Event companies that staff trade fairs, showrooms and hotel lobbies want a greeter that draws families over. The product is a child-sized humanoid reception robot that rides a scooter-shaped base with its hands on the handlebar. It drives among visitors on level indoor floors, turns and nods its head, waves, speaks, shows films on its chest and offers small handouts. It lifts nothing with its hands.

An attendant always watches it, and must be able to stop it at the robot or from a distance. It has to stay upright with the power off. Two people lift it into a van. No cable may show, and an arm must give way when a child pushes it. Customers already own 42 V chargers with a round three-pin M12 x 1 plug.

| Target | Value |
|---|---|
| Volume | 80 a year |
| Height, arms in any pose | at most 1,250 mm |
| Width | at most 450 mm |
| Length, arms in any pose | at most 650 mm |
| Mass | at most 24 kg |
| Handouts carried | 0.5 kg |
| Speed | at least 0.8 m/s |
| Stopping distance from full speed | at most 0.5 m |
| Floor hollow crossed without losing drive | 6 mm |
| Running time | 2.5 h at 50 W mean, 36 V supply |
| Head | turns 80° each way, nods 10° up and down |
| Arm lift from the handlebar | at least 75° |
| Force at the hand that moves an arm along its swing | at most 15 N |
| Screen | at least 7 inches |
| Build cost | at most 6,000 dollars |
| Tooling before first delivery | at most 20,000 dollars |

---

**What the brief loads**

The payload is small, so people set the loads. I budget 21.3 kg: wheels 5.6, the rest of the base 6.3, battery 1.2, handlebar 1.0, legs 2.1, torso 3.4, arms 0.9 and head 0.8.

A sideways push can't exceed the one that tips the robot. With the wheels 153.5 mm from the centreline, that is at most 21 × 9.81 × 153.5 / 830 = 38 N at the shoulders and 54 N at the grips. The frame and the shoulder shafts are sized for these pushes; the arms' printed joints still have to be.

**Standing without power**

Two balancing wheels would suit the scooter look, but they fall over when the power goes. I use two driven wheels and four castors.

One castor ahead and one behind would be cheaper. With wheels moved out to the width limit, about 195 mm from the centreline, the line from wheel to front castor passes 131 mm from the centre. Castor pairs at ±98 mm give 146 mm with a narrower base, so the pairs win.

The wheels stand beside the feet under round guards. Under the feet, a 190 mm wheel would lift the deck from 115 mm to above 190 mm, and the torso with it.

**Keeping the driven wheels on the floor**

If all six wheels are fixed to one plate, the castors bridge a 6 mm hollow and the driven wheels hang free. Sprung wheels would press with a force that changes with the hollow's depth. Instead, each driven wheel shares an unsprung rocker with the castor behind it.

The rocker pivots 75 mm behind the axle. With the 15 kg above it centred near the axle, and the castors trailing by 15 mm as it drives forward:
- The pivots carry 161/236 of it, or 10.2 kg.
- The wheels take 126/201 of that, or 6.4 kg.
- Their own 5.6 kg makes 12.0 kg, more than half the robot.

In reverse the castors' contacts swing 30 mm forward, which leaves 11.6 kg on the wheels. A 6 mm hollow then tilts the rocker 2.0° and the chassis 0.7°, within the 4.5° stop.

Each rocker is 15 mm aluminium plate on two flanged bushes and an 8 mm shoulder screw. Rubber buffers end its swing.

**Wheels with the motor inside**

Geared motors would need belts, shafts and bearings in a crowded bay. A scooter hub motor brings motor, bearings and tyre in one bought part. At 100 rpm its 190 mm tyre runs at 1.0 m/s.

Acceleration at 0.5 m/s² with 3% rolling drag needs 17 N, or 0.8 N m per wheel. The motor is rated at 5 N m. A steel cap with four M5 bolts clamps the axle's flat to the rocker.

**A figure hung on a small frame**

The shells carry no main load. Two 25 × 1.5 mm steel tubes stand on the 10 mm aluminium chassis and hold an aluminium pelvis, two bent spine sheets and a shoulder beam. The 38 N push puts at most 38 × 718 / 2 = 13.6 N m on each tube, which is 22 MPa at its foot.

A fist pushed up to the arm's stop reaches 304 mm above the shoulder, so the height limit allows a shoulder at 946 mm at most. I set it at 830 mm. The length limit ties arm reach to tail length; the fist ends 380 mm ahead of the shoulder and the tail ends 234 mm behind the axle.

The handlebar post is 28 × 2 mm aluminium in a slit clamp under the chassis. It comes out once the bottom cover is off and the arms are raised.

**Arms that give way**

An arm of 0.45 kg centred about 170 mm out needs 0.75 N m when level. A serial bus servo rated at 1.0 N m holds it.

An arm bolted to the servo's spline would be simpler. But 54 N sideways at the fist is 19 N m of bending. I put that on a separate 10 mm shaft of 42CrMo4, stressed to 190 MPa, in two bearings 22 mm apart that see 860 N each. Its shoulders, drawn sharp, can double that stress, so it needs quenched and tempered stock, which yields at about 750 MPa. An Oldham disc lets the servo supply torque only.

The arm's hub sits between friction washers under two nested disc springs. It slips at 2 × 7.2 mm × 390 to 520 N × 0.25 to 0.4 = 1.4 to 3.0 N m, below the servo's 3.2 N m stall. A shaft shoulder sets the squeeze, so nobody adjusts it. Since slip loses the arm's position, a magnet beyond the clutch passes a Hall switch near the grip.

**A head that turns and nods**

The same servo type drives both axes. Pan goes through 36:48 gears, which leaves the neck shaft's 11 mm bore free for leads. The nod axis runs through the head's centre: even 20 mm of imbalance needs only 0.8 × 9.81 × 0.02 = 0.16 N m.

**Shells for eighty a year**

Injection moulds for chest, back and guards would cost about 120,000 dollars by my estimate, six times the tooling limit. The sculpted shells are therefore powder-printed nylon, painted where they show. This allows undercuts, screw wells and walls of 1.8 to 3 mm. At a steady 80 a year the moulds would repay themselves in about a year and a half, so the upfront limit decides this.

The deck and bottom cover are large and shallow, so they are vacuum-formed ABS on simple tools. Plates are laser-cut, housings and shafts turned, clamps sawn and milled. None of the metal parts needs a dedicated mould.

**Power, stopping and wiring**

Twenty 18650 cells give 36 V × 4.4 Ah = 158 Wh. The required 125 Wh is 79% of it. The pack lies behind the axle to offset the handlebar.

The stop button between the feet is flush and only 148 mm above the floor, too low for a bystander in a hurry. A red palm stop with a 40 mm head therefore sits on the back at hand height, 690 mm up. Both buttons and a radio stop's contact share one circuit. Any of them drops the main relay and shorts the motor phases through resistors. Four floor sensors watch for feet and missing floor.

Power climbs the left leg tube and signals the right. The range sensor's lead runs down the post.

**Building and opening it**

Chassis, rockers and wheels come first, then guards, deck, console and legs. The base electrics, torso frame, neck and shoulder drives follow, then the boards, head, chest and back. Handlebar, castors, arms and bottom cover finish it. Six screws hold the bottom cover and six the back.

**Check against the brief**

- Volume: met; the processes suit 80 a year.
- Height: met, 1,040 mm at rest, 1,114 mm with a fist raised and 1,134 mm with it pushed on to its stop.
- Width: met, 376 mm over the grips.
- Length: met, about 614 mm with an arm level.
- Mass: met by estimate, 21 kg; to be weighed.
- Lifting by two people: open. It is 10.5 kg each, but handles fixed to the chassis must be added, as the covers aren't shown to carry it.
- Handouts: 0.5 kg on the tray; met.
- Speed: met, 1.0 m/s.
- Stopping: to be tested; I estimate 0.3 m.
- Hollow: met for 6 mm by geometry. With the wheel in it the rocker uses 2.7° of 4.5°; with the rear castor in it, in reverse, 1.4° of 2.1°, and reaching that stop only loads the wheel more. A square edge is open: both front castors need 48 N to climb it, over the controller's 40 N, so they may have to grow.
- Running time: met with new cells, 3.2 h at 50 W; at 80% of their capacity it is 2.5 h, and the pack is due for replacement.
- Supply and charger: met, 36 V pack and M12 x 1 inlet.
- Upright without power: met on a level floor, as the weight lies about 75 mm ahead of the pivots and 161 mm behind the front castors.
- Stop at the robot or from a distance: met, by the two buttons and the radio stop.
- No visible cable: met, all leads run inside.
- Head: met, 90° each way, 16° up and 12° down.
- Arm lift: met, 90°.
- Arm force: met by calculation, (3.0 + 0.75) / 0.35 = 10.7 N at the tightest clutch.
- Screen: met, 8 inches.
- Build cost: not costed; quotes must be summed against the 6,000 dollars before release. Hub motors, one servo type and sheet parts serve it.
- Tooling: not costed; the forming tools still need a price to set against 20,000 dollars. Printed shells and simple forming tools serve it.

The rockers have a price. A backward push of 15 × 9.81 × 75 / 750 = 15 N at the shoulders rocks the body onto its buffers, and with the rear castors 136 mm behind the axle it may fall from roughly 25 N. They and the tail therefore stand 50 mm further back, which adds 21 × 9.81 × 50 / 830 = 12 N and brings it to roughly 37 N, close to the sideways limit; this needs testing. Pushes from all sides must then show whether it needs low ballast too, which the model doesn't have. There is no parking brake, so it creeps on a ramp. Leads of the same kind, such as left and right, can be swapped, which labels on both ends must prevent and the first trial run must catch.

The stand against pushes and the palm stop must both be tested before release, the stop with a hard slap at full speed, which must not tip the robot over. A steady 21 × 9.81 × 161 / 690 = 48 N there is enough to, so the front castors may have to move forward.

design.py (build123d, millimetres) builds the pieces and their assembly, and ends with product, the parts list, where each made piece names the folder of its shop programs. Its other words: bodies: what moves as one, the first standing still; joins: how the copies of a body hold; joints: a tree, each at 0 in the pose drawn; stops: copies that meet at the end of a range; couples: gears, screws, belts and cables; rolls: how it runs on the floor; cables: drawn only; order: each copy with the way it comes from, and how far; show: about six seconds of the product at work; along: threaded on before the wire is fixed; carries: the load of its use; yearly: how many are made in a year; spec: the ratings, loads, sizes and flows of such a product; drives: what moves each axis; tools: tool points with their payload. Part 1 of 4:

FILE: design.py
"""Reception robot on a scooter-shaped base with two driven wheels and four castors. It faces -y; +x is its left; the wheels' axle lies at y = 0."""

import functools
import math
from bisect import bisect
from itertools import accumulate

from build123d import *


WALL, DRAFT, SEAM = 3, 1, 0.15  # covers' wall, the lean of their sides and half a seam's gap
SKIN, LEG_SKIN, GUARD_WALL = 1.8, 2, 2  # the thinner walls of the domed shells, the grooved legs and the wheel guards
SIDES = (1, -1)
X, Y, Z = Vector(1, 0, 0), Vector(0, 1, 0), Vector(0, 0, 1)

# Deck and wheel guards
DECK_PLAN = [(60, -239), (163, -222), (167, 0), (162, 222), (60, 234)]  # corners of the left half, front to rear
DECK_ROUNDS = [250, 52, 900, 52, 250]
DECK_SEAM, DECK_TOP, DECK_EDGE, DECK_DRAFT = 92, 115.2, 12, 4
STEP_Y, STEP_TOP, STEP_SLOPE, STEP_EDGE, STEP_INSET = 67.4, 129.2, 22, 9, 3.4  # the raised tail behind the heels
DECK_WALL, STEP_WALL, TUB_WALL, SEAM_GAP = 3.2, 3.6, 3, 0.6  # as formed
TUB_BOTTOM, TUB_EDGE = 57, 14
BELLY_HALF, BELLY_Y0, BELLY_Y1, BELLY_FLOOR, BELLY_SLOPE, BELLY_EDGE = 116, -214, 216, 42, 20, 7
BELLY_TOP = TUB_BOTTOM + TUB_WALL + 1  # the belly has its full size here
FLOOR_SENSOR_X, FLOOR_SENSOR_Z, FLOOR_SENSOR_D = (60, 38), 50, 8  # a front and a rear pair in the belly's sloped wall
SPOTFACE_D, SPOTFACE_Z = 10, BELLY_FLOOR - 2.5  # level seats for the cover's screws
CHARGER_Z, CHARGER_HOLE, CHARGER_WASHER, DECK_HOLE, TUB_HOLE = 79, 12.2, 1.2, 5.5, 5  # for a GX12 socket, on a washer squeezed by a fifth
LAMP_X, LAMP_D = 25, 8  # the charge lamp beside the socket
GUARD_X0, GUARD_X1, GUARD_R, GUARD_Z, GUARD_HEM = 124, 183, 116, 110, 58
GUARD_EDGE, GUARD_DISC_R, GUARD_DISC_RISE, GUARD_GROOVE = 26, 82, 1.5, 4.4
GUARD_SKIRT_X, NOTCH_ROUND, BOX_WALL, BOX_FLOOR, BOX_GAP, BOX_OPEN = 163, 20, 2.4, 5, 3, 164  # the wheel box inside the guard's skirt, and its gap to the tyre

# Console and post
CONSOLE_Y0, CONSOLE_Y1, CONSOLE_TOP, CONSOLE_W, CONSOLE_DRAFT = -170, 64, 148, 66, 18
CONSOLE_FOOT_W, CONSOLE_FOOT_H, CONSOLE_FOOT_SLOPE = 80, 8, 50  # it flares where it meets the deck
BUTTONS, BUTTON_D = {"Power button": (0, -96), "Stop button": (0, -14), "Start button": (0, -124)}, 19
BOOT = [(DECK_TOP, 50, -226, -132, 4), (132, 39, -220, -146, 3.4), (152, 25, -212, -163, 2.4), (162, 21, -210, -167, 2), (176, 20, -211, -170, 2)]  # z, half width, front, rear, fullness
POST_D, POST_WALL, POST_LEAN = 28, 2, 8

# Legs: z, inner x, outer x, front y, rear y, fullness
LEG_X, ANKLE_Z, KNEE_Z = 80, 150, 335
FOOT = [(DECK_TOP, 43, 123, -94, 63, 5), (123, 43, 123, -92, 63, 5), (137, 44, 121, -66, 61, 4.5), (ANKLE_Z, 45, 119, -43, 58, 4)]
SHIN = [(ANKLE_Z, 47, 117, -38, 48, 3.2), (200, 40, 117, -42, 52, 3), (260, 33, 118, -47, 57, 3), (305, 31, 115, -48, 53, 3), (KNEE_Z, 31, 111, -48, 48, 3)]
THIGH = [(KNEE_Z, 28, 114, -53, 52, 3), (400, 20, 115, -60, 56, 3), (480, 10, 115, -64, 60, 3), (540, 4, 113, -62, 62, 3), (586, 3, 106, -57, 59, 3)]
KNEE_CREASE, LEG_SEAM_Y = 371, 4  # fine grooves above the knee and down the leg's outer side
PEG_D, PEG_L, PEG_HOLE, PEG_SLOT = 6, 4, 6.4, 7.6  # the front peg stands in a hole, the rear one in a slot

# Torso: z, half width, front y, rear y, fullness
BODY_Y = 6  # the shoulders, the neck and the shells' seam lie here
TORSO = [(579, 112, -80, 84, 4.4), (600, 112, -81, 87, 4.4), (670, 109, -80, 97, 4.4), (740, 109, -72, 101, 4.4), (810, 110, -55, 101, 4.4), (868, 110, -42, 97, 4.4)]
BACK = [(600, 72, 30, 78, 4.4), (650, 82, 30, 106, 4.4), (730, 86, 30, 122, 4.4), (800, 86, 30, 126, 4.4), (865, 82, 30, 122, 4.4)]
TORSO_WIDEST, BACK_WIDEST = 32, 44  # each shell would be widest this far beyond the seam, so its sides lean in
CHEST_Y, CHEST_FOLD, CHEST_TOP, CHEST_TILT, CHEST_EDGE = -106, 722, 864, 20, 8
CHEST_HALF, CHEST_CORNER_Z, CHEST_POINT_HALF, CHEST_POINT_Z = 106, 672, 46, 606
SCREEN_W, SCREEN_H, SCREEN_UP, CAMERA_UP = 180, 102, 71, 135  # the last two: up the slope from the fold
CAMERA_DIP_W, CAMERA_DIP_H, CAMERA_DIP = 36, 11, 0.5  # the oval round lens and microphones
EMBLEM_Z, EMBLEM_D, EMBLEM_BOSS_D, EMBLEM_RISE = 664, 72, 98, 3
TORSO_FLOOR, HIP_GAP, VENT_D, VENT_PITCH, VENT_ROWS = 2, 1.2, 3.2, 7, (-71, 68, 75)  # the floor that closes the torso round the thighs
ROOF_HOLE_D = 97  # in the back's roof, under the head; its rim is blunt
PALM_Y, PALM_Z, PALM_D, PALM_L, PALM_SEAT_D, PALM_SEAT_L, PALM_WELL = 123, 690, 16, 30, 46, 16, 30  # the red stop on the back, its level seat and the well for its nut
COLLAR_Z, COLLAR_TILT = 888, 14
COLLAR = [(-46, 84, -54, 98, 2.4), (-26, 91, -63, 132, 2.4), (-13, 96, -70, 160, 2.4), (0, 96, -70, 166, 2.4)]  # square to its top

# Head
HEAD_Z, HEAD_R, HEAD_NOD = 946, 90, 12  # it looks up by HEAD_NOD
FACE_TILT, FACE_CUT = 13, 51  # the face's seam: its lean, and its distance from the centre
EYE_D, EYE_OUT, EYE_UP, EYE_SEAT, EYE_PUPIL = 36, 22, 17, 84.5, 27
MOUTH_D, MOUTH_DOWN, MOUTH_SKIN = 30, 30, 1.2  # a red lamp glows through the shell here
EAR_R0, EAR_R1, EAR_GAP, EAR_SEAT, EAR_RISE = 27, 34, 100, 82, 5
CROWN_UP, CROWN_LONG, CROWN_FRONT, CROWN_REAR, CROWN_RISE, CROWN_SUNK = 74, 88, 64, 96, 4, 1.4

# Arms: along the line from shoulder to grip, half width, underside, upper side, fullness
SHOULDER_Z, ARM_X, ARM_LONG, ARM_DROP, ARM_SPLAY, CAP_X = 830, 141, 350, 46.5, 2, 111.5
CAP_END, ELBOW, WRIST = 65, 157, 309
CREASE, CUFF, CREASE_W, CREASE_DEEP = 182, 298, 1.5, 0.7  # fine grooves below the elbow and above the wrist
CAP = [(-39, -52, 33, -39, 39, 2.4), (8, -48, 33, -40, 38, 2.4), (38, -39, 32, -41, 34, 2.4), (CAP_END, -33, 31, -41, 29, 2.4)]  # inner and outer side in place of the half width
UPPER_ARM = [(CAP_END, 30, -40, 28, 2.4), (110, 28, -42, 21, 2.4), (ELBOW, 26, -43, 13, 2.3)]
FOREARM = [(ELBOW, 25, -42, 12, 2.3), (186, 25, -39, 14, 2.3), (250, 22, -30, 16, 2.2), (WRIST, 19, -22, 17, 2.1)]
HAND = [(WRIST, 17, -20, 15, 2.1), (320, 21, -22, 20, 2.2), (336, 27, -27, 27, 2.4), (380, 29, -29, 29, 2.4)]
FIST_D = 39  # the fist is open underneath and stands 6 clear of the grip
GRIP_Y = BODY_Y - ARM_LONG * math.sin(math.radians(ARM_DROP))
GRIP_Z = SHOULDER_Z - ARM_LONG * math.cos(math.radians(ARM_DROP))

# Handlebar, from the grips' axis: z, half width, front y, rear y, fullness (rear, front), widest y
BAR = [(-90, 18, -6, 31, (2, 2), 12), (-69, 22, -13, 32, (2, 2), 9), (-49, 38, -22, 36, (2, 2.2), 6), (-34, 72, -28, 52, (2, 2.5), 4),
       (-22, 106, -32, 96, (2.4, 2.8), 3), (-11, 120, -34, 128, (3, 3), 3), (0, 123, -34, 136, (3.2, 3), 3)]
TRAY = [BAR[-1], (16, 122, -31, 136, (3.2, 3), 3)]
DISH = [(5, 86, 30, 108, 3), (12, 91, 24, 112, 3), (20, 97, 17, 116, 3)]
SONAR_PITCH, SONAR_D, SONAR_Z = 29, 16, -11
SONAR_HOLE, SONAR_SLOT = SONAR_D + 0.2, SONAR_D + 0.6  # a glue line above and below, and room sideways for the transducers' pitch
GRIP_D, GRIP_X0, GRIP_X1, GRIP_CAP_D, GRIP_CAP = 27, 124, 183, 35, 5

# Hub wheels and chassis
WHEEL_D, WHEEL_W, TYRE_EDGE, AXLE_D, AXLE_FLAT, AXLE_END_X = 190, 46, 14, 16, 7, 87  # a hub motor's 16 mm axle, with its flat 7 from the centre
WHEEL_X, AXLE_Z = (GUARD_X0 + GUARD_X1) / 2, WHEEL_D / 2
CHASSIS_Z, CHASSIS_T, CHASSIS_HALF, CHASSIS_Y0, CHASSIS_Y1, CHASSIS_ROUNDS = 102, 10, 122, -212, 216, (16, 24)
CHASSIS_TOP = CHASSIS_Z + CHASSIS_T
GUARD_BOSS_Y, OUTRIGGER_W, LEAD_X, LEAD_WAY = 106, 14, LEG_X - 4, 22
CASTOR_D, CASTOR_W, CASTOR_H, CASTOR_TRAIL = 40, 16, 55, 15  # all four stand on the floor
CASTOR_X, CASTOR_Y, CASTOR_PLATE, CASTOR_PLATE_T, CASTOR_PITCH = 98, (-176, 186), 44, 2, 36
CUP_D, CUP_HEM, CUP_WALL, CUP_BORE = 64, 40, 2, 36
CASTOR_WELLS = (CUP_D + 1, CUP_D + 8)  # the rear cups swing with their rockers

ROCKER_X, ROCKER_W, ROCKER_T, ROCKER_NOSE, ROCKER_NECK, ROCKER_TAIL, ROCKER_ROUND = 100, 20, 15, -40, 48, 48, 5
ROCKER_X0, ROCKER_TOP = ROCKER_X - ROCKER_W / 2, AXLE_Z - AXLE_FLAT
ROCKER_Y, ROCKER_Z, ROCKER_UNDER = 75, ROCKER_TOP - ROCKER_T / 2, ROCKER_TOP - ROCKER_T  # its pivot, and its underside
ROCKER_UP, ROCKER_DOWN, WHEEL_DROP = 2.1, 4.5, 6  # degrees by which the wheel rises and sinks, and how far that lowers it
BUFFER_D, BUFFER_H, BUFFERS = 20, 10, ((111, -30), (ROCKER_X, 126))  # rubber stops on its nose and its tail
BUSH_BORE, BUSH_D, BUSH_L, BUSH_FLANGE_D, BUSH_FLANGE_T, ROCKER_PIN_L = 8, 10, 7.5, 15, 1, 30  # ISO 3547 bushes in an H7 hole, on an ISO 7379 shoulder screw
HANGER_W, HANGER_L, HANGER_H, HANGER_BRIDGE, HANGER_PITCH, HANGER_LEAD_IN = 40, 26, 30, 11, 14, 0.8
HANGER_GAP, HANGER_BORE = ROCKER_W + 2 * BUSH_FLANGE_T + 0.4, BUSH_BORE + 0.02
HANGER_X1, HANGER_TOP = CHASSIS_HALF - ROCKER_X, CHASSIS_Z - ROCKER_Z  # from the pivot's middle
AXLE_CAP_L, AXLE_CAP_W, AXLE_CAP_H, AXLE_CAP_PITCH, AXLE_CAP_ROOM = CHASSIS_HALF - ROCKER_X0, 38, 19, (18, 26), 3.5
AXLE_BOLT_WELL, AXLE_BOLT_SUNK = 9, 5.5
AXLE_CAP_X, AXLE_CAP_Z = ROCKER_X0 + AXLE_CAP_L / 2, ROCKER_TOP + 1  # 1 short of the rocker, so that it squeezes

# Battery and post
BATTERY_W, BATTERY_L, BATTERY_H, BATTERY_Y = 92, 135, 50, 81  # twenty 18650 cells, behind the axle to offset the handlebar
PAD_T, PAD_GAP = 4, 3  # foam on all six sides, squeezed by a quarter
HOLDER_T, HOLDER_LEG_L, HOLDER_FOOT, HOLDER_TAB_W, HOLDER_TAB_H, HOLDER_ROUND = 2, 84, 20, 40, 24, 4
HOLDER_HALF, HOLDER_END, HOLDER_RISE = BATTERY_W / 2 + PAD_GAP - HOLDER_T, BATTERY_L / 2 + PAD_GAP - HOLDER_T, BATTERY_H + 2 * PAD_GAP
LINER_W, END_LINER_W = 32, 18
POST_LONG, SOCKET_X0, SOCKET_X1, SOCKET_Y0, SOCKET_Y1 = 530, -44, 21, -30, 20  # the socket's sides, from the bore's axis
SOCKET_FLOOR, SOCKET_BORE, SOCKET_SLIT, SOCKET_RELIEF = 6, POST_D + 0.1, 3, 1
SOCKET_H = POST_LONG + SOCKET_FLOOR - (GRIP_Z - CHASSIS_Z) / math.cos(math.radians(POST_LEAN))  # at the bore's axis
POST_FOOT_Y = GRIP_Y + (GRIP_Z - CHASSIS_Z) * math.tan(math.radians(POST_LEAN))
CROSS_D, CROSS_WALL, BAR_PLATE_T, BAR_PLATE_W, BAR_PLATE_Y0, BAR_PLATE_Y1 = 22, 2, 4, 92, -15, 60
POST_TOP = (CROSS_D / 2 + BAR_PLATE_T) / math.cos(math.radians(POST_LEAN))  # below the grips' axis
POST_CABLE_HOLE, POST_HOLE_D, POST_LEAD_IN, SOCKET_LEAD_D, SOCKET_THREAD, SOCKET_CLAMP_THREAD = 42, 16, 0.8, 20, 12, 16
POST_KEY_UP, POST_KEY_HOLE, POST_KEY_THREAD = 14, 5.1, 12  # an M5 screw enters the post and squares the handlebar

# Frame of legs and torso
LEG_D, LEG_WALL, LEG_TOP, FLANGE_W, FLANGE_L, FLANGE_T, FLANGE_PITCH = 25, 1.5, 607, 50, 78, 5, (34, 60)
LEG_L, LEG_BORE = LEG_TOP - CHASSIS_TOP, LEG_D - 2 * LEG_WALL  # the tube stands on the chassis, and the pelvis on the tube
PELVIS_Z, PELVIS_L, PELVIS_W, PELVIS_H, PELVIS_SLIT, PELVIS_SCREW_X, PELVIS_BORE, PELVIS_LEAD_IN = 590, 210, 40, 20, 4, 99, LEG_D + 0.1, 1
PELVIS_SEAT = LEG_TOP - PELVIS_Z
SPINE_Z, BEAM_Z, SPINE_X, SPINE_T, SPINE_Y0, SPINE_Y1, SPINE_FLANGE = PELVIS_Z + PELVIS_H, 790, 58, 2, -24, 35, 24
SPINE_SCREW_X, SPINE_SCREW_Y, CARRIER_SCREW_UP = 44, 13, 50
SPINE_MID, SPINE_HALF = (SPINE_Z + BEAM_Z) / 2, (BEAM_Z - SPINE_Z) / 2 - 2 * SPINE_T
SPINE_REAR_L, SPINE_REAR_H, SPINE_HOLE_D = 2 * CARRIER_SCREW_UP + 24, 20, 28
CARRIER_W, CARRIER_H, CARRIER_Z, CARRIER_T, CARRIER_POST, GROMMET_HOLE, GROMMET_BORE = 200, 140, 692, 2, 8, 20, 15
BEAM_T, BEAM_X, BEAM_Y0, BEAM_Y1, BEAM_HALF, CHEEK_R = 4, 95, -31, 70, 62, 28
SPEAKER_Y, SPEAKER_Z, SPEAKER_W, SPEAKER_PITCH, SPEAKER_CONE, SOUND_HOLE_D, SOUND_PITCH, SOUND_RINGS = 110, 750, 52, 42, 44, 3.2, 5, 4
DISPLAY_W, DISPLAY_H, DISPLAY_T, WINDOW_BEVEL, EMBLEM_HOLE = 192, 114, 6, 25, 62
SHELL_X, SHELL_BOSS_D, SHELL_WELL, SHELL_SCREW_Z = 92, 13, 8.5, (656, 750)
PILLAR_Z, PILLAR_L, PILLAR_STUD, PILLAR_BOSS_D = (634, 712), 60, 10, 11  # the chest hangs in the carrier by its pillars' studs, and has nuts of its own
SEAM_SCREW_X, SEAM_SCREW_Z, SEAM_BOSS_D, SEAM_SPIGOT = 50, 853, 9, 3
SEAM_SOCKET, SEAM_SOCKET_BOSS, SEAM_FLOAT = SEAM_BOSS_D + 0.4, 13.5, 1  # the left socket locates the back; the right one and its screw's hole are slots, this much longer than wide
TONGUE_Z0, TONGUE_Z1, TONGUE_T, TONGUE_L, TONGUE_PLAY = 612, 798, 2, 5, 0.4

# Servo with a 40 x 20 body and a 25-tooth spline; z = 0 under its ears
SERVO_L, SERVO_W, SERVO_AXIS, SERVO_UP, SERVO_DOWN, SERVO_EARS, SERVO_EAR_T, SERVO_PITCH = 40.4, 20, 10.1, 10, 26.7, 54.5, 2.5, (49.5, 10)
SERVO_MID, SERVO_STALL, SERVO_RATED = SERVO_AXIS - SERVO_L / 2, 3.2, 1
HORN_D, HORN_T, HORN_FACE, HORN_R, HORN_WAY = 22, 2.5, 17.5, 7.5, 22.6  # the last: a hole that the horn passes

# Shoulder, outward from the beam's cheek; seats for 6000 bearings
B6000, B6902, B625, B6003 = (10, 26, 8), (15, 28, 7), (5, 16, 5), (17, 35, 10)  # bore, outside, width
SH_FLANGE_D, SH_BARREL_D, SH_SEAT, SH_LIP_D, SH_LIP, SH_BOLT_R, SH_PIN_R, FLANGE_H = 55, 37, 30, 21.5, 7, 23, 14.5, 5
SH_PILLAR, SH_PLATE_T, SH_COLLAR_D, SH_COLLAR_L, SH_END, SH_FLAT = 20, 3, 13, 3, 64, 3.8
SH_STUD_D, SH_KEY, SH_KEY_DEEP, SH_KEY_PILOT, SH_KEY_DRILLED = 6, 3, 3.5, 3.1, 5.5  # a 3 mm hexagon key holds the shaft while its nut is turned
SH_SERVO = -(BEAM_T + SH_PILLAR + SH_PLATE_T + SERVO_EAR_T)
SH_TONGUE_W, SH_TONGUE_Z0, SH_TONGUE_Z1, DOG_D, DOG_L = 4, -10.5, -4.5, 5, 5  # the shaft's tongue and the horn's two dogs drive through an Oldham disc
DISC_D, DISC_T, DISC_FLOAT, DISC_PLAY = 28, 6, 1, 0.05
CLUTCH_D, CLUTCH_BORE, FRICTION_D, FRICTION_T, PRESSURE_T = 20, 10.2, 18, 1, 2  # the hub slips at 2 faces x 7.2 mm x 390 to 520 N x 0.25 to 0.4 = 1.4 to 3.0 N m, under the servo's stall
DISC_SPRING_T, DISC_SPRING_FREE, DISC_SPRING_SQUEEZE, DISC_SPRINGS = 0.5, 1.15, 0.4, 2  # DIN 2093 C 20, nested; the shaft's shoulder sets their squeeze, within 0.15
SEAT_WASHER_D, SEAT_WASHER_BORE, SEAT_WASHER_T = 20, 6.4, 1.5  # an M6 penny washer, on which the springs' rim bears
HUB_D, HUB_L, HUB_BORE, HUB_THREAD, HUB_SCREW_SPREAD, CAP_SLEEVE_D = 40, 11, B6000[0] + 0.03, 10.5, 40, 50
HUB_Z = SH_SEAT + SH_LIP + FRICTION_T
PRESSURE_Z = HUB_Z + HUB_L + FRICTION_T
SPRING_SEAT_Z = PRESSURE_Z + PRESSURE_T + DISC_SPRING_FREE - DISC_SPRING_SQUEEZE + (DISC_SPRINGS - 1) * DISC_SPRING_T
INDEX_R, INDEX_D, INDEX_L, INDEX_TIP, INDEX_NUT_T = 22.5, 5, 20, 6, 2.7  # a Hall switch in the beam's cheek, ahead of the shaft
MAGNET_R, MAGNET_D, MAGNET_T = 26.5, 8, 3  # in the cap, so beyond the clutch; it faces the switch as the fist nears the grip
ARM_LIFT, STOP_SPARE, SET_D, SET_L = 90, 5, 5, 10
PIN_D, PIN_L, PIN_LEAD, PIN_HOLE, PIN_SLOT, SH_SLOT_DEEP, SH_PIN_PROUD, NECK_PIN_DEEP = 4, 20, 0.63, 3.98, 4.5, 4.5, 4.5, 16  # ISO 8734 dowels as stops
CLIP_10, CLIP_15, CLIP_PLAY = (9.6, 1, 1.8, 3.3, 2.4), (14.3, 1, 2.2, 3.6, 3.3), 0.1  # DIN 471: groove, thickness, back, lugs, gap

# Neck, upward from the beam; seats for 6902 bearings
NECK_FLANGE_D, NECK_BARREL_D, NECK_SEAT, NECK_LIP_D, NECK_LIP, NECK_BOLT_R, NECK_PIN_R = 62, 41, 34, 24, 2, 26.5, 16.8
NECK_STEM_D, NECK_BORE, NECK_MOUTH, NECK_TOP, NECK_HEAD_D, NECK_HEAD_T, NECK_HEAD_R, NECK_FLAT = 18, 11, 0.8, 83, 36, 5, 13.5, 7  # the bore passes a three-way plug beside a lead
MODULE, GEAR_TEETH, PINION_TEETH, GEAR_W, GEAR_HUB_D, GEAR_HUB_L, BACKLASH = 1, 48, 36, 8, 42, 10, 0.1
GEAR_Z, GEAR_CENTRES = SERVO_EAR_T - HORN_FACE - GEAR_W, MODULE * (GEAR_TEETH + PINION_TEETH) / 2
GEAR_BORE, PINION_BORE, PINION_PILOT_D, PINION_PILOT = B6902[0] + 0.02, 8, HORN_D + 0.05, 1.5
DOWEL_L, DOWEL_HOLE, PAN_WINDOW = 10, PIN_D + 0.02, (SERVO_L + 2.8, SERVO_W + 0.1, 2)  # dowels and window hold the gears' centres within 0.1
PAN, NOD_DOWN, NOD_UP = 90, 24, 4

# Inside the head, from its centre
YOKE_X0, YOKE_X1, YOKE_W, YOKE_T, YOKE_TOP, PIVOT_X = 17, 25, 34, 5, 22, -27
YOKE_Z = BEAM_Z + BEAM_T + NECK_TOP - HEAD_Z
CRADLE_H, CRADLE_FRONT, CRADLE_REAR, CRADLE_HALF, CRADLE_BAR, FACE_BOARD_Y = 24, -48, 60, 62, 5, -52
CRADLE_X, CRADLE_LEFT, PIVOT_SEAT = YOKE_X1 + HORN_FACE, PIVOT_X - B625[2] - 2, B625[1] + 0.02

# Boards: width, height, pitch of the holes both ways
BOARD_T, BOARD_POST = 1.6, 12
DRIVE_BOARD, INERTIAL_BOARD, CHEST_BOARD, COMPUTER = (124, 128, 114, 118), (52, 26, 42, 0), (100, 88, 90, 66), (70, 100, 58, 90)
FACE_BOARD, EMBLEM_BOARD, FACE_BOARD_CORNER = (92, 72, 76, 0), (84, 36, 72, 0), 14
DRIVE_SOCKETS = {"supply": (0, 15), "left motor": (-28, 17.5), "right motor": (28, 17.5), "left Hall": (-55, -28), "right Hall": (55, -28), "inertial": (14, -56), "link": (36, -56),
                 "charge": (45, 58.5), "control": (32, 58.5), "relay": (19, 58.5), "stop": (-19, 58.5), "start": (-31, 58.5), "radio": (-44, 58.5), "range": (-18, -59),
                 "palm": (56, 36), "front left": (-57, -44), "front right": (57, -44), "rear left": (-57, -12), "rear right": (57, -12)}
CHEST_SOCKETS = {"supply": (-43, -13), "emblem": (-43, 1), "left shoulder": (-35, 38.5), "pan": (-24, 38.5), "face": (10, 38.5), "nod": (24, 38.5), "right shoulder": (35, 38.5),
                 "left index": (-13, 38.5), "right index": (-1.5, 38.5), "link": (43, -16), "computer supply": (-16, -38), "speaker": (0, -38), "computer": (16, -38)}
COMPUTER_PORTS = {"camera": (-16, 32), "screen": (16, 32), "link": (-16, -32), "supply": (16, -32)}
INERTIAL_SOCKET, FACE_SOCKET, EMBLEM_SOCKET = (12, 0), (0, -29), (0, 11)

UPRIGHT = Plane((0, 0, 0), Z, Y)  # rows that run up z
CHEST = Plane((0, CHEST_Y, CHEST_FOLD), x_dir=X, z_dir=(-Y).rotate(Axis.X, -CHEST_TILT))
RIM = Pos(0, BODY_Y, COLLAR_Z) * Rot(COLLAR_TILT, 0, 0)
HEAD = Pos(0, BODY_Y, HEAD_Z) * Rot(-HEAD_NOD, 0, 0)
HANDLEBAR = Pos(0, GRIP_Y, GRIP_Z)
POST = HANDLEBAR * Rot(POST_LEAN, 0, 0)
HANGING = Plane((0, 0, 0), -Z, -Y)  # rows that run down an arm


# ---------------------------------------------------------------- Lofted bodies


def section(x, y0, y1, z0, z1, n, mid):
    """The outline across X at x: y0 to y1 wide at height mid, z0 to z1 high. n, above and below: 2 an ellipse, 3 full, 6 nearly square."""
    y, half, edges = (y0 + y1) / 2, (y1 - y0) / 2, []
    for high, power in zip((z1 - mid, z0 - mid), n):
        turns = [k * math.pi / 400 for k in range(401)]
        rise = [abs(math.sin(t)) ** (2 / power) if 0 < k < 400 else 0 for k, t in enumerate(turns)]
        fine = [Vector(x, y + half * math.copysign(abs(math.cos(t)) ** (2 / power), math.cos(t)), mid + high * r) for t, r in zip(turns, rise)]
        run = [0, *accumulate((b - a).length for a, b in zip(fine, fine[1:]))]
        spots = [(bisect(run, s := run[-1] * k / 12) - 1, s) for k in range(1, 12)]
        points = [fine[0], *(fine[i] + (fine[i + 1] - fine[i]) * ((s - run[i]) / (run[i + 1] - run[i])) for i, s in spots), fine[-1]]
        ways = [Vector(0, 0, way * high).normalized() * (run[-1] / 12) for way in (1, -1)]
        edges.append(Edge.make_spline(points, ways, parameters=list(range(13)), scale=False))
    return Wire(edges)


def rounded(s, depth, how):
    """Rows that close the end s over depth: a "dome", or "flat" with an edge of that radius."""
    x, y0, y1, z0, z1, n, mid = s
    y, out = (y0 + y1) / 2, []
    for f in (0.12, 0.2, 0.3, 0.4, 0.5, 0.6, 0.7, 0.8, 0.87, 0.93, 0.97, 0.99, 1):
        k, edge = (f, 0) if how == "dome" else (1, abs(depth) * (1 - f))
        out.append((x + depth * (1 - math.sqrt(1 - f * f)), y + (y0 - y) * k + edge, y + (y1 - y) * k - edge, mid + (z0 - mid) * k + edge, mid + (z1 - mid) * k - edge, n, mid))
    return out


def even(rows):
    """Rows at even steps, on curves that pass through the given ones and never overshoot them: a loft through uneven sections bulges."""
    flat = [(*r[:5], *(r[5] if isinstance(r[5], tuple) else (r[5], r[5])), r[6]) for r in rows]
    steps = [math.hypot(b[0] - a[0], max(abs(v - u) for u, v in zip(a[1:5], b[1:5]))) for a, b in zip(flat, flat[1:])]
    rates = [[(v - u) / h for u, v in zip(a, b)] for a, b, h in zip(flat, flat[1:], steps)]
    slopes = [rates[0], *([2 * p * q / (p + q) if p * q > 0 else 0 for p, q in zip(a, b)] for a, b in zip(rates, rates[1:])), rates[-1]]
    out, count = [], min(max(round(sum(steps) / 15), 20), 40)
    for i in range(count):
        s, k = i * sum(steps) / (count - 1), 0
        while k < len(steps) - 1 and s > steps[k]:
            s, k = s - steps[k], k + 1
        t, h = s / steps[k], steps[k]
        r = [(1 + 2 * t) * (1 - t) ** 2 * a + t * (1 - t) ** 2 * h * p + t * t * (3 - 2 * t) * b + t * t * (t - 1) * h * q for a, b, p, q in zip(flat[k], flat[k + 1], slopes[k], slopes[k + 1])]
        out.append((*r[:5], (r[5], r[6]), r[7]))
    return out


def laid(rows, wall, start, end, past):
    """The rows of the outside, or of the room a wall further in, with their ends closed."""
    rows = [(*r[:5], r[5] if len(r) > 5 else 2.5, r[6] if len(r) > 6 else (r[3] + r[4]) / 2) for r in rows]
    if wall:
        slope = lambda k, i: (rows[min(k + 1, len(rows) - 1)][i] - rows[max(k - 1, 0)][i]) / (rows[min(k + 1, len(rows) - 1)][0] - rows[max(k - 1, 0)][0])
        rows = [(r[0], *(r[i] + wall * math.hypot(1, slope(k, i)) * (1 if i % 2 else -1) for i in range(1, 5)), *r[5:]) for k, r in enumerate(rows)]
    for way, how in ((1, start), (-1, end)):
        first, rest = (rows[0], rows[1:]) if way > 0 else (rows[-1], rows[-2::-1])
        first = (first[0] + way * (wall if how else -past * bool(wall)), *first[1:])
        rows = ((rounded(first, way * max(how[0] - wall, 1), how[1]) if how else [first]) + rest)[::way]
    return even(rows)


def body(rows, wall=0, start=None, end=None, past=1, at=UPRIGHT, lean=0):
    """A smooth solid through rows (along, x0, x1, y0, y1, fullness, widest y). start, end: (depth, "dome" or "flat") closes that end.
    With wall: the room inside, which runs past an open end, or stops short of it if past is negative. lean tips upright rows about the torso's seam."""
    tipped = lambda z: Pos(0, BODY_Y, z) * Rot(lean, 0, 0) * Pos(0, -BODY_Y, -z)
    return Solid.make_loft([tipped(r[0]) * (at * section(*r)) for r in laid(rows, wall, start, end, past)])


def centred(rows):
    """Rows that give a half width, as rows from side to side."""
    return [(r[0], -r[1], *r[1:]) for r in rows]


# ---------------------------------------------------------------- Features

BELOW, ABOVE = (Align.CENTER, Align.CENTER, Align.MAX), (Align.CENTER, Align.CENTER, Align.MIN)
PITCH = {2.5: 0.45, 3: 0.5, 4: 0.7, 5: 0.8, 6: 1, 8: 1.25, 10: 1.5}
CLEAR = {2.2: 2.6, 2.5: 2.9, 2.9: 3.4, 3: 3.4, 3.5: 4, 4: 4.5, 4.2: 4.8, 5: 5.5, 6: 6.6, 8: 9}
PILOT = {2.2: 1.75, 2.9: 2.3, 3.5: 2.8, 4.2: 3.3}  # for thread-forming screws
CLINCH = {4: (5.4, 7.9), 5: (6.4, 8.7)}  # shank and body of a self-clinching nut
FLIP = Rot(180, 0, 0)


def spot(point, up=Z):
    """A place whose z points out of the work."""
    return Plane(point, z_dir=up).location


def spots(points, z=0, up=Z):
    return [spot((x, y, z), up) for x, y in points]


def pairs(*points):
    return [(s * x, y) for x, y in points for s in SIDES]


def grid(across, along, x=0, y=0):
    return sorted({(x + a * across / 2, y + b * along / 2) for a in SIDES for b in SIDES})


def ring(radius, angles):
    return [(radius * math.cos(math.radians(a)), radius * math.sin(math.radians(a))) for a in angles]


def sunk(places, depth):
    return [place * Pos(0, 0, -depth) for place in places]


def within(frames, places):
    return [frame * place for frame in frames for place in places]


def bores(places, d, depth):
    with Locations(*places):
        Cylinder(d / 2, depth, align=BELOW, mode=Mode.SUBTRACT)


def slotted(place, along, d, length, depth):
    with BuildSketch(Plane(place.position, along, Plane(place).z_dir)) as slot:
        SlotOverall(length, d)
    extrude(slot.sketch, depth, dir=-Plane(place).z_dir, mode=Mode.SUBTRACT)


def bosses(places, d, depth, mode=Mode.ADD):
    with Locations(*places):
        Cylinder(d / 2, depth, align=BELOW, mode=mode)


def hexagon(across, z0, z1, mode=Mode.ADD):
    with BuildSketch(Plane.XY.offset(z0)) as flats:
        RegularPolygon(across / 2, 6, major_radius=False)
    extrude(flats.sketch, z1 - z0, dir=Z, mode=mode)


def tapped(places, d, depth):
    """A blind thread, drilled three pitches deeper."""
    bores(places, d, depth)
    bores(places, d - PITCH[d], depth + 3 * PITCH[d])


def countersinks(places, d):
    """For ISO 10642 heads."""
    with Locations(*places):
        Cone(d / 2, 1.12 * d, 0.62 * d, align=BELOW, mode=Mode.SUBTRACT)


def block(x0, x1, y0, y1, z0, z1, mode=Mode.ADD):
    with Locations(((x0 + x1) / 2, (y0 + y1) / 2, (z0 + z1) / 2)):
        Box(abs(x1 - x0), abs(y1 - y0), abs(z1 - z0), mode=mode)


def ball(radius, mode=Mode.ADD):
    Sphere(radius, rotation=(0, 0, 90), mode=mode)


def turned(*outline, mode=Mode.ADD):
    """Revolves an outline of (diameter, z) about z."""
    with BuildSketch(Plane.XZ) as half:
        Polygon(*[(d / 2, z) for d, z in outline], align=None)
    revolve(half.sketch, Axis.Z, mode=mode)


def flange(at, out, up, width, rise, t):
    """A right-angled bend of radius t that starts at a point of the sheet's inner face, and its leg."""
    with BuildSketch(Plane(at, out, out.cross(up))) as side:
        with Locations((0, t)):
            Circle(2 * t)
            Circle(t, mode=Mode.SUBTRACT)
            Rectangle(2 * t, 2 * t, align=(Align.MIN, Align.MAX), mode=Mode.INTERSECT)
        with Locations((t, t)):
            Rectangle(t, rise - t, align=(Align.MIN, Align.MIN))
    extrude(side.sketch, width / 2, both=True)


def windows(rows, z0, z1):
    """Cuts rounded windows (x, y, width, length, corner radius) from z0 to z1."""
    with BuildSketch(Plane.XY.offset(z0)) as cut:
        for x, y, width, length, radius in rows:
            with Locations((x, y)):
                RectangleRounded(width, length, radius)
    extrude(cut.sketch, z1 - z0, dir=Z, mode=Mode.SUBTRACT)


def stop_slot(radius, middle, travel, z0, z1, y=0):
    """The curved slot in which a stop pin runs."""
    half = travel / 2 + STOP_SPARE
    with BuildSketch(Plane.XY.offset(z0)) as slot:
        SlotArc(Pos(0, y) * Edge.make_three_point_arc(*ring(radius, (middle - half, middle, middle + half))), PIN_SLOT)
    extrude(slot.sketch, z1 - z0, dir=Z, mode=Mode.SUBTRACT)


def gear_outline(teeth):
    """Involute teeth of 20 degrees, one of them on +x."""
    pitch, angle = MODULE * teeth / 2, math.radians(20)
    base, root, tip = pitch * math.cos(angle), pitch - 1.25 * MODULE, pitch + MODULE
    roll = lambda r: math.tan(a := math.acos(min(base / r, 1))) - a
    half = lambda r: (math.pi * MODULE / 2 - BACKLASH) / (2 * pitch) + roll(pitch) - roll(r)
    on = lambda r, a: (r * math.cos(a), r * math.sin(a))
    radii = [root + (tip - root) * k / 4 for k in range(5)]
    with BuildSketch() as outline:
        with BuildLine():
            for k in range(teeth):
                a, step = 2 * math.pi * k / teeth, 2 * math.pi / teeth
                Spline(*[on(r, a - half(r)) for r in radii])
                ThreePointArc(on(tip, a - half(tip)), on(tip, a), on(tip, a + half(tip)))
                Spline(*[on(r, a + half(r)) for r in reversed(radii)])
                ThreePointArc(on(root, a + half(root)), on(root, a + step / 2), on(root, a + step - half(root)))
        make_face()
    return outline.sketch


# ---------------------------------------------------------------- Where things go

# On the chassis, in plan
AXLE_BOLTS = [p for s in SIDES for p in grid(*AXLE_CAP_PITCH, s * AXLE_CAP_X)]
HANGER_SCREWS = [p for s in SIDES for p in grid(HANGER_PITCH, HANGER_PITCH, s * ROCKER_X, ROCKER_Y)]
LEG_BOLTS = [p for s in SIDES for p in grid(*FLANGE_PITCH, s * LEG_X)]
GUARD_SCREWS = grid(2 * WHEEL_X, 2 * GUARD_BOSS_Y)
FOOT_SCREWS = pairs((70, -58), (LEG_X, 50))
CONSOLE_SCREWS = [(0, -149), (0, 6)]
CASTORS = pairs(*[(CASTOR_X, y) for y in CASTOR_Y])
FRONT_CASTOR_SCREWS, REAR_CASTOR_SCREWS = ([p for castor in pair for p in grid(CASTOR_PITCH, CASTOR_PITCH, *castor)] for pair in (CASTORS[:2], CASTORS[2:]))
WELLS = [(x, y, d) for y, d in zip(CASTOR_Y, CASTOR_WELLS) for x in (CASTOR_X, -CASTOR_X)]
TUB_POSTS = pairs((52, -157), (LEG_X, 30), (53, 196))
SOCKET_SCREWS = grid(15, 28, -29.5, POST_FOOT_Y - 2)  # all in one jaw, so that the other is free to close
HOLDER_SCREWS = grid(BATTERY_W + 35, 56, 0, BATTERY_Y)
DRIVE_Y, INERTIAL_Y = -81, -2
DRIVE_HOLES = grid(*DRIVE_BOARD[2:]) + grid(DRIVE_BOARD[2], 0) + [(0, -DRIVE_BOARD[3] / 2), (0, 29)]
BOARD_POSTS = [(x, y + DRIVE_Y) for x, y in DRIVE_HOLES] + grid(*INERTIAL_BOARD[2:], 0, INERTIAL_Y)
CONVERTER_AT, RELAY_AT, FUSE_AT, RECEIVER_AT = (98, -104), (-98, -112), (-98, -76), (98, -56)
UNIT_PITCH, RELAY_TAB, FUSE_PITCH, RECEIVER_PITCH = 54, 20, 36, 36
UNIT_SCREWS = grid(0, UNIT_PITCH, *CONVERTER_AT) + [(RELAY_AT[0], RELAY_AT[1] - RELAY_TAB)] + grid(FUSE_PITCH, 0, *FUSE_AT) + grid(RECEIVER_PITCH, 0, *RECEIVER_AT)
CHASSIS_THREADS = {6: LEG_BOLTS, 4: TUB_POSTS + HOLDER_SCREWS + UNIT_SCREWS + FRONT_CASTOR_SCREWS, 3: BOARD_POSTS}
CHASSIS_HOLES, CHASSIS_SUNK = GUARD_SCREWS + FOOT_SCREWS + CONSOLE_SCREWS, {6: SOCKET_SCREWS, 5: HANGER_SCREWS}
WHEELS = [Plane((s * WHEEL_X, 0, AXLE_Z), -s * Y, s * X).location for s in SIDES]
HANGERS = [Pos(s * ROCKER_X, ROCKER_Y, ROCKER_Z) * Rot(0, 0, 90 - 90 * s) for s in SIDES]
HANGER_MOUTH, HANGER_SEAT = spot((HANGER_X1 - HANGER_W, 0, 0), -X), spot((HANGER_GAP / 2, 0, 0), -X)  # where the shoulder screw goes in, and where its shoulder bears
ROCKER_EYES = [spot((ROCKER_X + s * ROCKER_W / 2, ROCKER_Y, 0), s * X) for s in SIDES]
CASTOR_HEADS = [Pos(x, y, CASTOR_H) * Rot(0, 0, 90) for x, y in CASTORS]
DRIVE = Pos(0, DRIVE_Y, CHASSIS_Z - BOARD_POST) * Rot(0, 180, 0)
INERTIAL = Pos(0, INERTIAL_Y, CHASSIS_Z - BOARD_POST) * Rot(0, 180, 0)
CHARGER = spot((0, DECK_PLAN[-1][1] - (DECK_SEAM - SEAM_GAP - CHARGER_Z) * math.tan(math.radians(DECK_DRAFT)), CHARGER_Z), Y.rotate(Axis.X, -DECK_DRAFT))
CHARGE_LAMP = Pos(LAMP_X, 0, 0) * CHARGER
FLOOR_SENSORS = [Plane((s * x, end - ahead * (BELLY_TOP - FLOOR_SENSOR_Z) * math.tan(math.radians(BELLY_SLOPE)), FLOOR_SENSOR_Z), -ahead * X, (ahead * Y).rotate(Axis.X, -ahead * BELLY_SLOPE)).location
                 for x, end, ahead in zip(FLOOR_SENSOR_X, (BELLY_Y0, BELLY_Y1), (-1, 1)) for s in SIDES]
SOCKET = POST * Pos(0, 0, -POST_LONG - SOCKET_FLOOR)
SOCKET_CLAMPS = [spot((SOCKET_X1, -22, z), X) for z in (12, 30)]
SOCKET_KEY = spot((SOCKET_X0, 0, SOCKET_FLOOR + POST_KEY_UP), -X)
POST_KEY = spot((-POST_D / 2, 0, POST_KEY_UP), -X)
POST_HOLE = spot((0, -POST_D / 2, POST_LONG - POST_CABLE_HOLE), -Y)
BAR_SCREWS = pairs((38, 22), (38, 50))
LEG_PEGS = [(LEG_X, -26), (LEG_X, 28)]

# In the torso
PELVIS_CLAMPS = [spot((s * PELVIS_SCREW_X, PELVIS_W / 2, PELVIS_SEAT / 2), Y) for s in SIDES]
SPINE_SCREWS = grid(2 * SPINE_SCREW_X, 2 * SPINE_SCREW_Y)
SPINES = [Pos(0, 0, SPINE_MID) * Rot(0, a, 0) for a in (0, 180)]
SPINE_ENDS = [spot((SPINE_SCREW_X, a * SPINE_SCREW_Y, s * (SPINE_MID - SPINE_Z - SPINE_T)), -s * Z) for s in SIDES for a in SIDES]
SPINE_REAR = [spot((SPINE_SCREW_X, SPINE_Y1 - SPINE_T, s * CARRIER_SCREW_UP), -Y) for s in SIDES]
SPINE_HOLES = [spot((SPINE_X, 2, s * 42), X) for s in SIDES]
CARRIER = Plane((0, SPINE_Y1, CARRIER_Z), -X, Y).location  # its z points to the rear
CARRIER_SCREWS = grid(2 * SPINE_SCREW_X, 2 * CARRIER_SCREW_UP, 0, SPINE_MID - CARRIER_Z)
SHELL_SCREWS = pairs(*[(SHELL_X, z - CARRIER_Z) for z in SHELL_SCREW_Z])
CHEST_STUDS = pairs(*[(SHELL_X, z - CARRIER_Z) for z in PILLAR_Z])
PILLARS = within([CARRIER], spots(CHEST_STUDS, -PILLAR_L))
SEAM_SCREWS = [spot((s * SEAM_SCREW_X, BODY_Y + SEAM_SPIGOT, SEAM_SCREW_Z), Y) for s in SIDES]
GROMMETS = pairs((78, -8)) + [(0, 55)]
CHEST_BOARD_AT = CARRIER * Pos(0, 0, CARRIER_POST)
COMPUTER_AT = CARRIER * Pos(0, 0, CARRIER_T - CARRIER_POST) * Rot(0, 180, 0)
SPEAKER = Plane((0, SPEAKER_Y, SPEAKER_Z), -X, Y).location
PALM_STOP = Plane((0, PALM_Y, PALM_Z), -X, Y).location
DISPLAY_LUGS = grid(140, DISPLAY_H + 15, 0, SCREEN_UP)
CAMERA_SCREWS, CAMERA_BACK = pairs((21, CAMERA_UP)), 4
EMBLEM = Plane((0, CHEST_Y, EMBLEM_Z), X, -Y).location
EMBLEM_BOARD_AT = EMBLEM * Pos(0, 0, -16 - BOARD_T)

# Shoulders, arms and neck
SERVO_HOLES = grid(*SERVO_PITCH, SERVO_MID)
HORN_HOLES = ring(HORN_R, (45, 135, 225, 315))
SHOULDERS = [Plane((s * BEAM_X, BODY_Y, SHOULDER_Z), -Y, s * X).location for s in SIDES]
SH_BOLTS = ring(SH_BOLT_R, (60, 120, 240, 300))
INDEX, INDEX_MAGNET = Pos(INDEX_R, 0, 0), Pos(MAGNET_R, 0, CAP_X - BEAM_X)
SH_SHAFTS = [frame * Rot(0, 0, s * ARM_LIFT / 2) for s, frame in zip(SIDES, SHOULDERS)]
SH_HUBS = sunk(SH_SHAFTS, -HUB_Z)
SH_PIN, NECK_PIN = Pos(-SH_PIN_R, 0, HUB_L), Pos(0, NECK_PIN_R, GEAR_W + GEAR_HUB_L)  # on the arm's hub, and on the neck's gear
HUB_HOLES = [[Rot(0, 0, s * 90 + a * HUB_SCREW_SPREAD) * spot((HUB_D / 2, 0, HUB_L / 2), X) for a in SIDES] for s in SIDES]  # each arm uses the pair that lies below
HUB_SEATS = [sunk(holes, (HUB_D - CAP_SLEEVE_D) / 2) for holes in HUB_HOLES]
ARMS = [Pos(s * ARM_X, BODY_Y, SHOULDER_Z) * Rot(-ARM_DROP, 0, 0) * Rot(0, -s * ARM_SPLAY, 0) for s in SIDES]
CAP_SCREWS = [spot((x, 12, -CAP_END - 4), -Z) for x in (-10, 10)]
WRIST_SCREWS = [spot((x, 6, 4 - WRIST)) for x in (-7, 7)]
SPIGOT_Y, SPIGOT_D, SPIGOT_L = 15, 40, 16
ELBOW_SCREW = spot((0, SPIGOT_Y + SPIGOT_D / 2 + 3, SPIGOT_L / 2 - ELBOW), Y)
NECK = Pos(0, BODY_Y, BEAM_Z + BEAM_T)
NECK_BOLTS, NECK_DOWELS = ring(NECK_BOLT_R, (45, 135, 225, 315)), ring(NECK_BOLT_R, (0, 180))
YOKE_BOLTS = ring(NECK_HEAD_R, (45, 135, 225, 315))
PAN_SERVO = NECK * Pos(0, GEAR_CENTRES, SERVO_EAR_T) * FLIP
PAN_HORN = PAN_SERVO * Rot(0, 0, 180 / PINION_TEETH)

# In the head
YOKE = Pos(0, BODY_Y, HEAD_Z)
NOD_SERVO = Plane((YOKE_X1, 0, 0), Z, X).location
FACE_SEAM = Plane((0, 0, 0), X, (-Y).rotate(Axis.X, FACE_TILT)).offset(FACE_CUT)
EYES = [Rot(0, 0, s * EYE_OUT) * Rot(90 - EYE_UP, 0, 0) * Pos(0, 0, EYE_SEAT) for s in SIDES]
EARS = [Plane((s * EAR_SEAT, 0, 0), Y, s * X).location for s in SIDES]
CROWN = Rot(90 - CROWN_UP, 0, 0)
FACE_SCREWS = [spot((s * 56, CRADLE_FRONT + CRADLE_BAR, 0), Y) for s in SIDES]
SKULL_SCREWS = [spot((s * 22, CRADLE_REAR + 4, 0), Y) for s in SIDES]
FACE_BOARD_AT = Plane((0, FACE_BOARD_Y, -4), X, -Y).location


# ---------------------------------------------------------------- The skin; with a wall, the room inside it


def deck_plan(inset):
    corners = DECK_PLAN + [(-x, y) for x, y in reversed(DECK_PLAN)]
    with BuildSketch() as plan:
        Polygon(*corners, align=None)
        for corner, radius in zip(corners, DECK_ROUNDS + DECK_ROUNDS[::-1]):
            fillet(plan.vertices().sort_by_distance((*corner, 0))[0], radius)
        if inset:
            offset(amount=-inset)
    return plan.sketch


def deck_skin(wall=0):
    inset = STEP_WALL * bool(wall)
    with BuildPart() as tail:
        with BuildSketch(Plane.XY.offset(DECK_TOP - DECK_EDGE)) as plan:
            add(deck_plan(STEP_INSET + inset))
            with Locations((0, STEP_Y + inset - DECK_EDGE / 2)):
                Rectangle(500, 200, align=(Align.CENTER, Align.MIN), mode=Mode.INTERSECT)
            fillet(plan.vertices().group_by(Axis.Y)[0], 30 - inset)
        extrude(amount=STEP_TOP - DECK_TOP + DECK_EDGE - wall, taper=STEP_SLOPE)
        fillet(tail.edges().group_by(Axis.Z)[-1], STEP_EDGE - wall)
    with BuildPart() as slab:  # upside down: drawn upward, its edge can't be rounded
        with BuildSketch():
            add(deck_plan(wall))
        extrude(amount=DECK_SEAM + wall - DECK_TOP, taper=DECK_DRAFT)
        fillet(slab.edges().group_by(Axis.Z)[0], DECK_EDGE - wall)
    with BuildPart() as deck:
        add(Pos(0, 0, DECK_SEAM) * Rot(0, 180, 0) * slab.part)
        add(tail.part)
    return deck.part

def tub_skin(wall=0):
    inset = wall / math.cos(math.radians(BELLY_SLOPE))
    with BuildPart() as belly:
        with BuildSketch(Plane.XY.offset(BELLY_TOP)):
            with Locations((0, (BELLY_Y0 + BELLY_Y1) / 2)):
                RectangleRounded(2 * (BELLY_HALF - inset), BELLY_Y1 - BELLY_Y0 - 2 * inset, 45 - inset)
        extrude(amount=BELLY_FLOOR - TUB_WALL + wall - BELLY_TOP, taper=BELLY_SLOPE)
        fillet(belly.edges().group_by(Axis.Z)[0], BELLY_EDGE - wall)
    with BuildPart() as tub:
        with BuildSketch(Plane.XY.offset(DECK_SEAM - SEAM_GAP)):
            add(deck_plan(wall))
        extrude(amount=TUB_BOTTOM + wall + SEAM_GAP - DECK_SEAM, taper=DECK_DRAFT)
        fillet(tub.edges().group_by(Axis.Z)[0], TUB_EDGE - wall)
        add(belly.part)
        fillet(tub.faces().filter_by(Plane.XY).sort_by(Axis.Z)[1].inner_wires().edges(), 2 + wall)
    return tub.part


def arch(radius):
    """Round above the guard's centre, and drawn down to the hem."""
    drop, lean = GUARD_Z - GUARD_HEM, math.radians(DRAFT)
    y, z = radius * math.cos(lean), radius * math.sin(lean)
    with BuildLine(Plane.YZ) as line:
        Line((y + (z + drop) * math.tan(lean), -drop), (y, z))
        ThreePointArc((y, z), (0, radius), (-y, z))
        Line((-y, z), (-y - (z + drop) * math.tan(lean), -drop))
    return line.wire()


def hood(radius, x0, x1, edge):
    rim, reach = arch(radius), 2 * GUARD_R
    lean = reach * math.tan(math.radians(DRAFT))
    with BuildPart() as solid:
        extrude(Face(Wire([*rim.edges(), Edge.make_line(rim @ 1, rim @ 0)])), reach, dir=X)
        with BuildSketch(Plane.XZ):
            Polygon((x0 - lean, -reach), (x1 + lean, -reach), (x1 - lean, reach), (x0 + lean, reach), align=None)
        extrude(amount=reach, both=True, mode=Mode.INTERSECT)
        fillet([e for e in solid.edges() if e.bounding_box().size.Z > 1], edge)
    return solid.part


def guard_skin(wall=0):
    """About the guard's own centre: like a tyre with a raised hub disc."""
    with BuildPart() as guard:
        add(hood(GUARD_R - wall, GUARD_X0 + wall, GUARD_X1 - wall, GUARD_EDGE - wall))
        add(hood(GUARD_DISC_R - wall, WHEEL_X, GUARD_X1 + GUARD_DISC_RISE - wall, GUARD_DISC_RISE - 0.3))
    return guard.part


def console_skin(wall=0):
    with BuildPart() as console:
        for width, height, slope in ((CONSOLE_W, CONSOLE_TOP - DECK_TOP, CONSOLE_DRAFT), (CONSOLE_FOOT_W, CONSOLE_FOOT_H, CONSOLE_FOOT_SLOPE))[:1 if wall else 2]:
            flare = (width - CONSOLE_W) / 2 - wall
            with BuildSketch(Plane.XY.offset(DECK_TOP)):
                with Locations((0, (CONSOLE_Y0 + CONSOLE_Y1) / 2)):
                    RectangleRounded(CONSOLE_W + 2 * flare, CONSOLE_Y1 - CONSOLE_Y0 - 2 * wall, 20 + flare)
            extrude(amount=height - wall, taper=slope)
        fillet(console.edges().group_by(Axis.Z)[-1], 5 - wall)
        add(body(centred(BOOT), wall, end=(4, "flat") if not wall else (WALL + 1, "flat"), past=0))
    return console.part


def chest_plate(wall):
    """The shield on the chest: upright round the emblem, leaning back round the screen."""
    half, top, front = CHEST_HALF - wall, CHEST_TOP - wall, CHEST_Y + wall
    fold = CHEST_FOLD - wall * math.tan(math.radians(CHEST_TILT / 2))
    outline = [(CHEST_POINT_HALF - wall / 2, CHEST_POINT_Z + wall), (half, CHEST_CORNER_Z + wall / 2), (half, top)]
    with BuildPart() as plate:
        with BuildSketch(Plane.XZ) as shield:
            Polygon(*outline, *[(-x, z) for x, z in reversed(outline)], align=None)
            fillet(shield.vertices().group_by(Axis.Y)[0] + shield.vertices().group_by(Axis.Y)[1], 24 - wall)
            fillet(shield.vertices().group_by(Axis.Y)[-1], 12 - wall)
        extrude(amount=-front, taper=DRAFT)
        with BuildSketch(Plane.YZ) as side:
            Polygon((front, CHEST_POINT_Z - 10), (0, CHEST_POINT_Z - 10), (0, top + 10), (front + (top + 10 - fold) * math.tan(math.radians(CHEST_TILT)), top + 10), (front, fold), align=None)
        extrude(amount=2 * half, both=True, mode=Mode.INTERSECT)
        fillet([e for e in plate.edges() if e.bounding_box().max.Y < -10 and not (e.length > half and abs(e.center().Z - fold) < 0.1) and e.bounding_box().size.Y < half / 2 + 20], CHEST_EDGE - wall)
    return plate.part


def torso_half(rows, way, widest, wall, **ends):
    """The front (way -1) or the rear (1) of these rows; its sides and ends lean in from the seam."""
    rows = [(z, -half, half, *((front, widest + 60) if way < 0 else (widest - 60, rear)), n, widest) for z, half, front, rear, n in rows]
    return body(rows, wall, lean=-way * DRAFT, **ends)


def collar_skin(wall=0):
    return body(centred(COLLAR), wall, end=(6, "flat"), past=-WALL, at=Plane(RIM * UPRIGHT.location))


@functools.cache
def chest_skin(wall=0):
    with BuildPart() as chest:
        add(torso_half(TORSO, -1, BODY_Y + TORSO_WIDEST, wall, end=(12, "flat"), past=-TORSO_FLOOR))
        add(chest_plate(WALL if wall else 0))
        add(collar_skin(wall))
    return chest.part


@functools.cache
def back_skin(wall=0):
    with BuildPart() as back:
        add(torso_half(TORSO, 1, BODY_Y - TORSO_WIDEST, wall, end=(12, "flat"), past=-TORSO_FLOOR))
        add(torso_half(BACK, 1, BACK_WIDEST, wall, end=(8, "flat"), past=-WALL))
    return back.part


# ---------------------------------------------------------------- Base


def make_chassis():
    """The plate that carries everything."""
    with BuildPart() as chassis:
        with BuildSketch() as plan:
            with Locations((0, (CHASSIS_Y0 + CHASSIS_Y1) / 2)):
                Rectangle(2 * CHASSIS_HALF, CHASSIS_Y1 - CHASSIS_Y0)
            for end, radius in zip((0, -1), CHASSIS_ROUNDS):
                fillet(plan.vertices().group_by(Axis.Y)[end], radius)
            with Locations((0, GUARD_BOSS_Y), (0, -GUARD_BOSS_Y)):
                RectangleRounded(2 * WHEEL_X + 16, OUTRIGGER_W, 4)  # outriggers for the wheel guards
            fillet([v for v in plan.vertices() if abs(abs(v.X) - CHASSIS_HALF) < 0.01 and abs(abs(v.Y) - GUARD_BOSS_Y) < 12], 3)
            with Locations((0, POST_FOOT_Y - 0.7)):
                Circle(POST_D / 2 + 1.5, mode=Mode.SUBTRACT)
            with Locations(*pairs((CHASSIS_HALF, 0))):
                RectangleRounded(2 * (AXLE_CAP_L + AXLE_CAP_ROOM), AXLE_CAP_W + 2 * AXLE_CAP_ROOM, AXLE_CAP_ROOM, mode=Mode.SUBTRACT)  # the axle caps swing here
                SlotCenterToCenter(2 * (CHASSIS_HALF - LEAD_X), LEAD_WAY, mode=Mode.SUBTRACT)  # cables into the legs
            fillet([v for v in plan.vertices() if abs(abs(v.Y) - LEAD_WAY / 2) < 0.01 and LEAD_X + 1 < abs(v.X) < ROCKER_X0], 3)
            with Locations(BUTTONS["Stop button"]):
                Circle(LEAD_WAY / 2, mode=Mode.SUBTRACT)  # cables to the buttons
            SlotCenterPoint(Vector(BUTTONS["Power button"]) / 2 + Vector(BUTTONS["Start button"]) / 2, BUTTONS["Start button"], LEAD_WAY, mode=Mode.SUBTRACT)
        extrude(amount=CHASSIS_T)
        windows([(s * x, *rest) for x, *rest in ((35, -95, 32, 76, 8), (74, -112, 20, 48, 8), (62, -184, 20, 34, 8), (24, 187, 38, 40, 8), (90, 184, 40, 36, 8)) for s in SIDES], 0, CHASSIS_T)  # lighten both ends
        for d, points in CHASSIS_THREADS.items():
            bores(spots(points, CHASSIS_T), d, CHASSIS_T)
        bores(spots(CHASSIS_HOLES, CHASSIS_T), CLEAR[4.2], CHASSIS_T)
        for d, points in CHASSIS_SUNK.items():
            bores(spots(points, CHASSIS_T), CLEAR[d], CHASSIS_T)
            countersinks(spots(points, CHASSIS_T), d)
    return chassis.part


def make_rocker():
    """Carries the left wheel's axle on its nose and a castor under its tail."""
    corner, top = (Align.MIN, Align.MIN), ROCKER_T / 2
    with BuildPart() as rocker:
        with BuildSketch() as plan:
            with Locations((ROCKER_X0, ROCKER_NOSE)):
                Rectangle(AXLE_CAP_L, ROCKER_NECK - ROCKER_NOSE, align=corner)
                Rectangle(ROCKER_W, CASTOR_Y[1] - ROCKER_NOSE, align=corner)
            with Locations(CASTORS[2]):
                Rectangle(ROCKER_TAIL, ROCKER_TAIL)
            fillet(plan.vertices(), ROCKER_ROUND)
        extrude(amount=top, both=True)
        bores(spots(AXLE_BOLTS[:4], top), 5, ROCKER_T)
        bores(spots(REAR_CASTOR_SCREWS[:4], top), 4, ROCKER_T)
        bores(ROCKER_EYES[:1], BUSH_D, ROCKER_W)
    return rocker.part


def make_rocker_hanger():
    """A fork under the chassis, about the rocker's pivot."""
    bottom, roof, half = HANGER_TOP - HANGER_H, HANGER_TOP - HANGER_BRIDGE, HANGER_GAP / 2
    with BuildPart() as hanger:
        block(HANGER_X1 - HANGER_W, HANGER_X1, -HANGER_L / 2, HANGER_L / 2, bottom, HANGER_TOP)
        block(-half, half, -HANGER_L, HANGER_L, bottom, roof, Mode.SUBTRACT)
        chamfer([e for e in hanger.edges().group_by(Axis.Z)[0].filter_by(Axis.Y) if abs(e.center().X) < half + 1], HANGER_LEAD_IN)
        bores([HANGER_MOUTH], HANGER_BORE, HANGER_W - HANGER_X1)
        bores([HANGER_SEAT], 6, HANGER_X1)
        bores(spots(grid(HANGER_PITCH, HANGER_PITCH), HANGER_TOP), 5, HANGER_BRIDGE)
    return hanger.part


def make_axle_cap():
    """Presses the axle's flat onto the rocker."""
    with BuildPart() as cap:
        Box(AXLE_CAP_L, AXLE_CAP_W, AXLE_CAP_H, align=ABOVE)
        with BuildSketch(Plane.YZ):
            with Locations((0, AXLE_Z - AXLE_CAP_Z - AXLE_D / 2)):
                SlotCenterToCenter(AXLE_D, AXLE_D, rotation=90)
        extrude(amount=AXLE_CAP_L / 2, both=True, mode=Mode.SUBTRACT)
        bores(spots(grid(*AXLE_CAP_PITCH), AXLE_CAP_H), CLEAR[5], AXLE_CAP_H)
        bores(spots(grid(*AXLE_CAP_PITCH), AXLE_CAP_H), AXLE_BOLT_WELL, AXLE_BOLT_SUNK)
    return cap.part
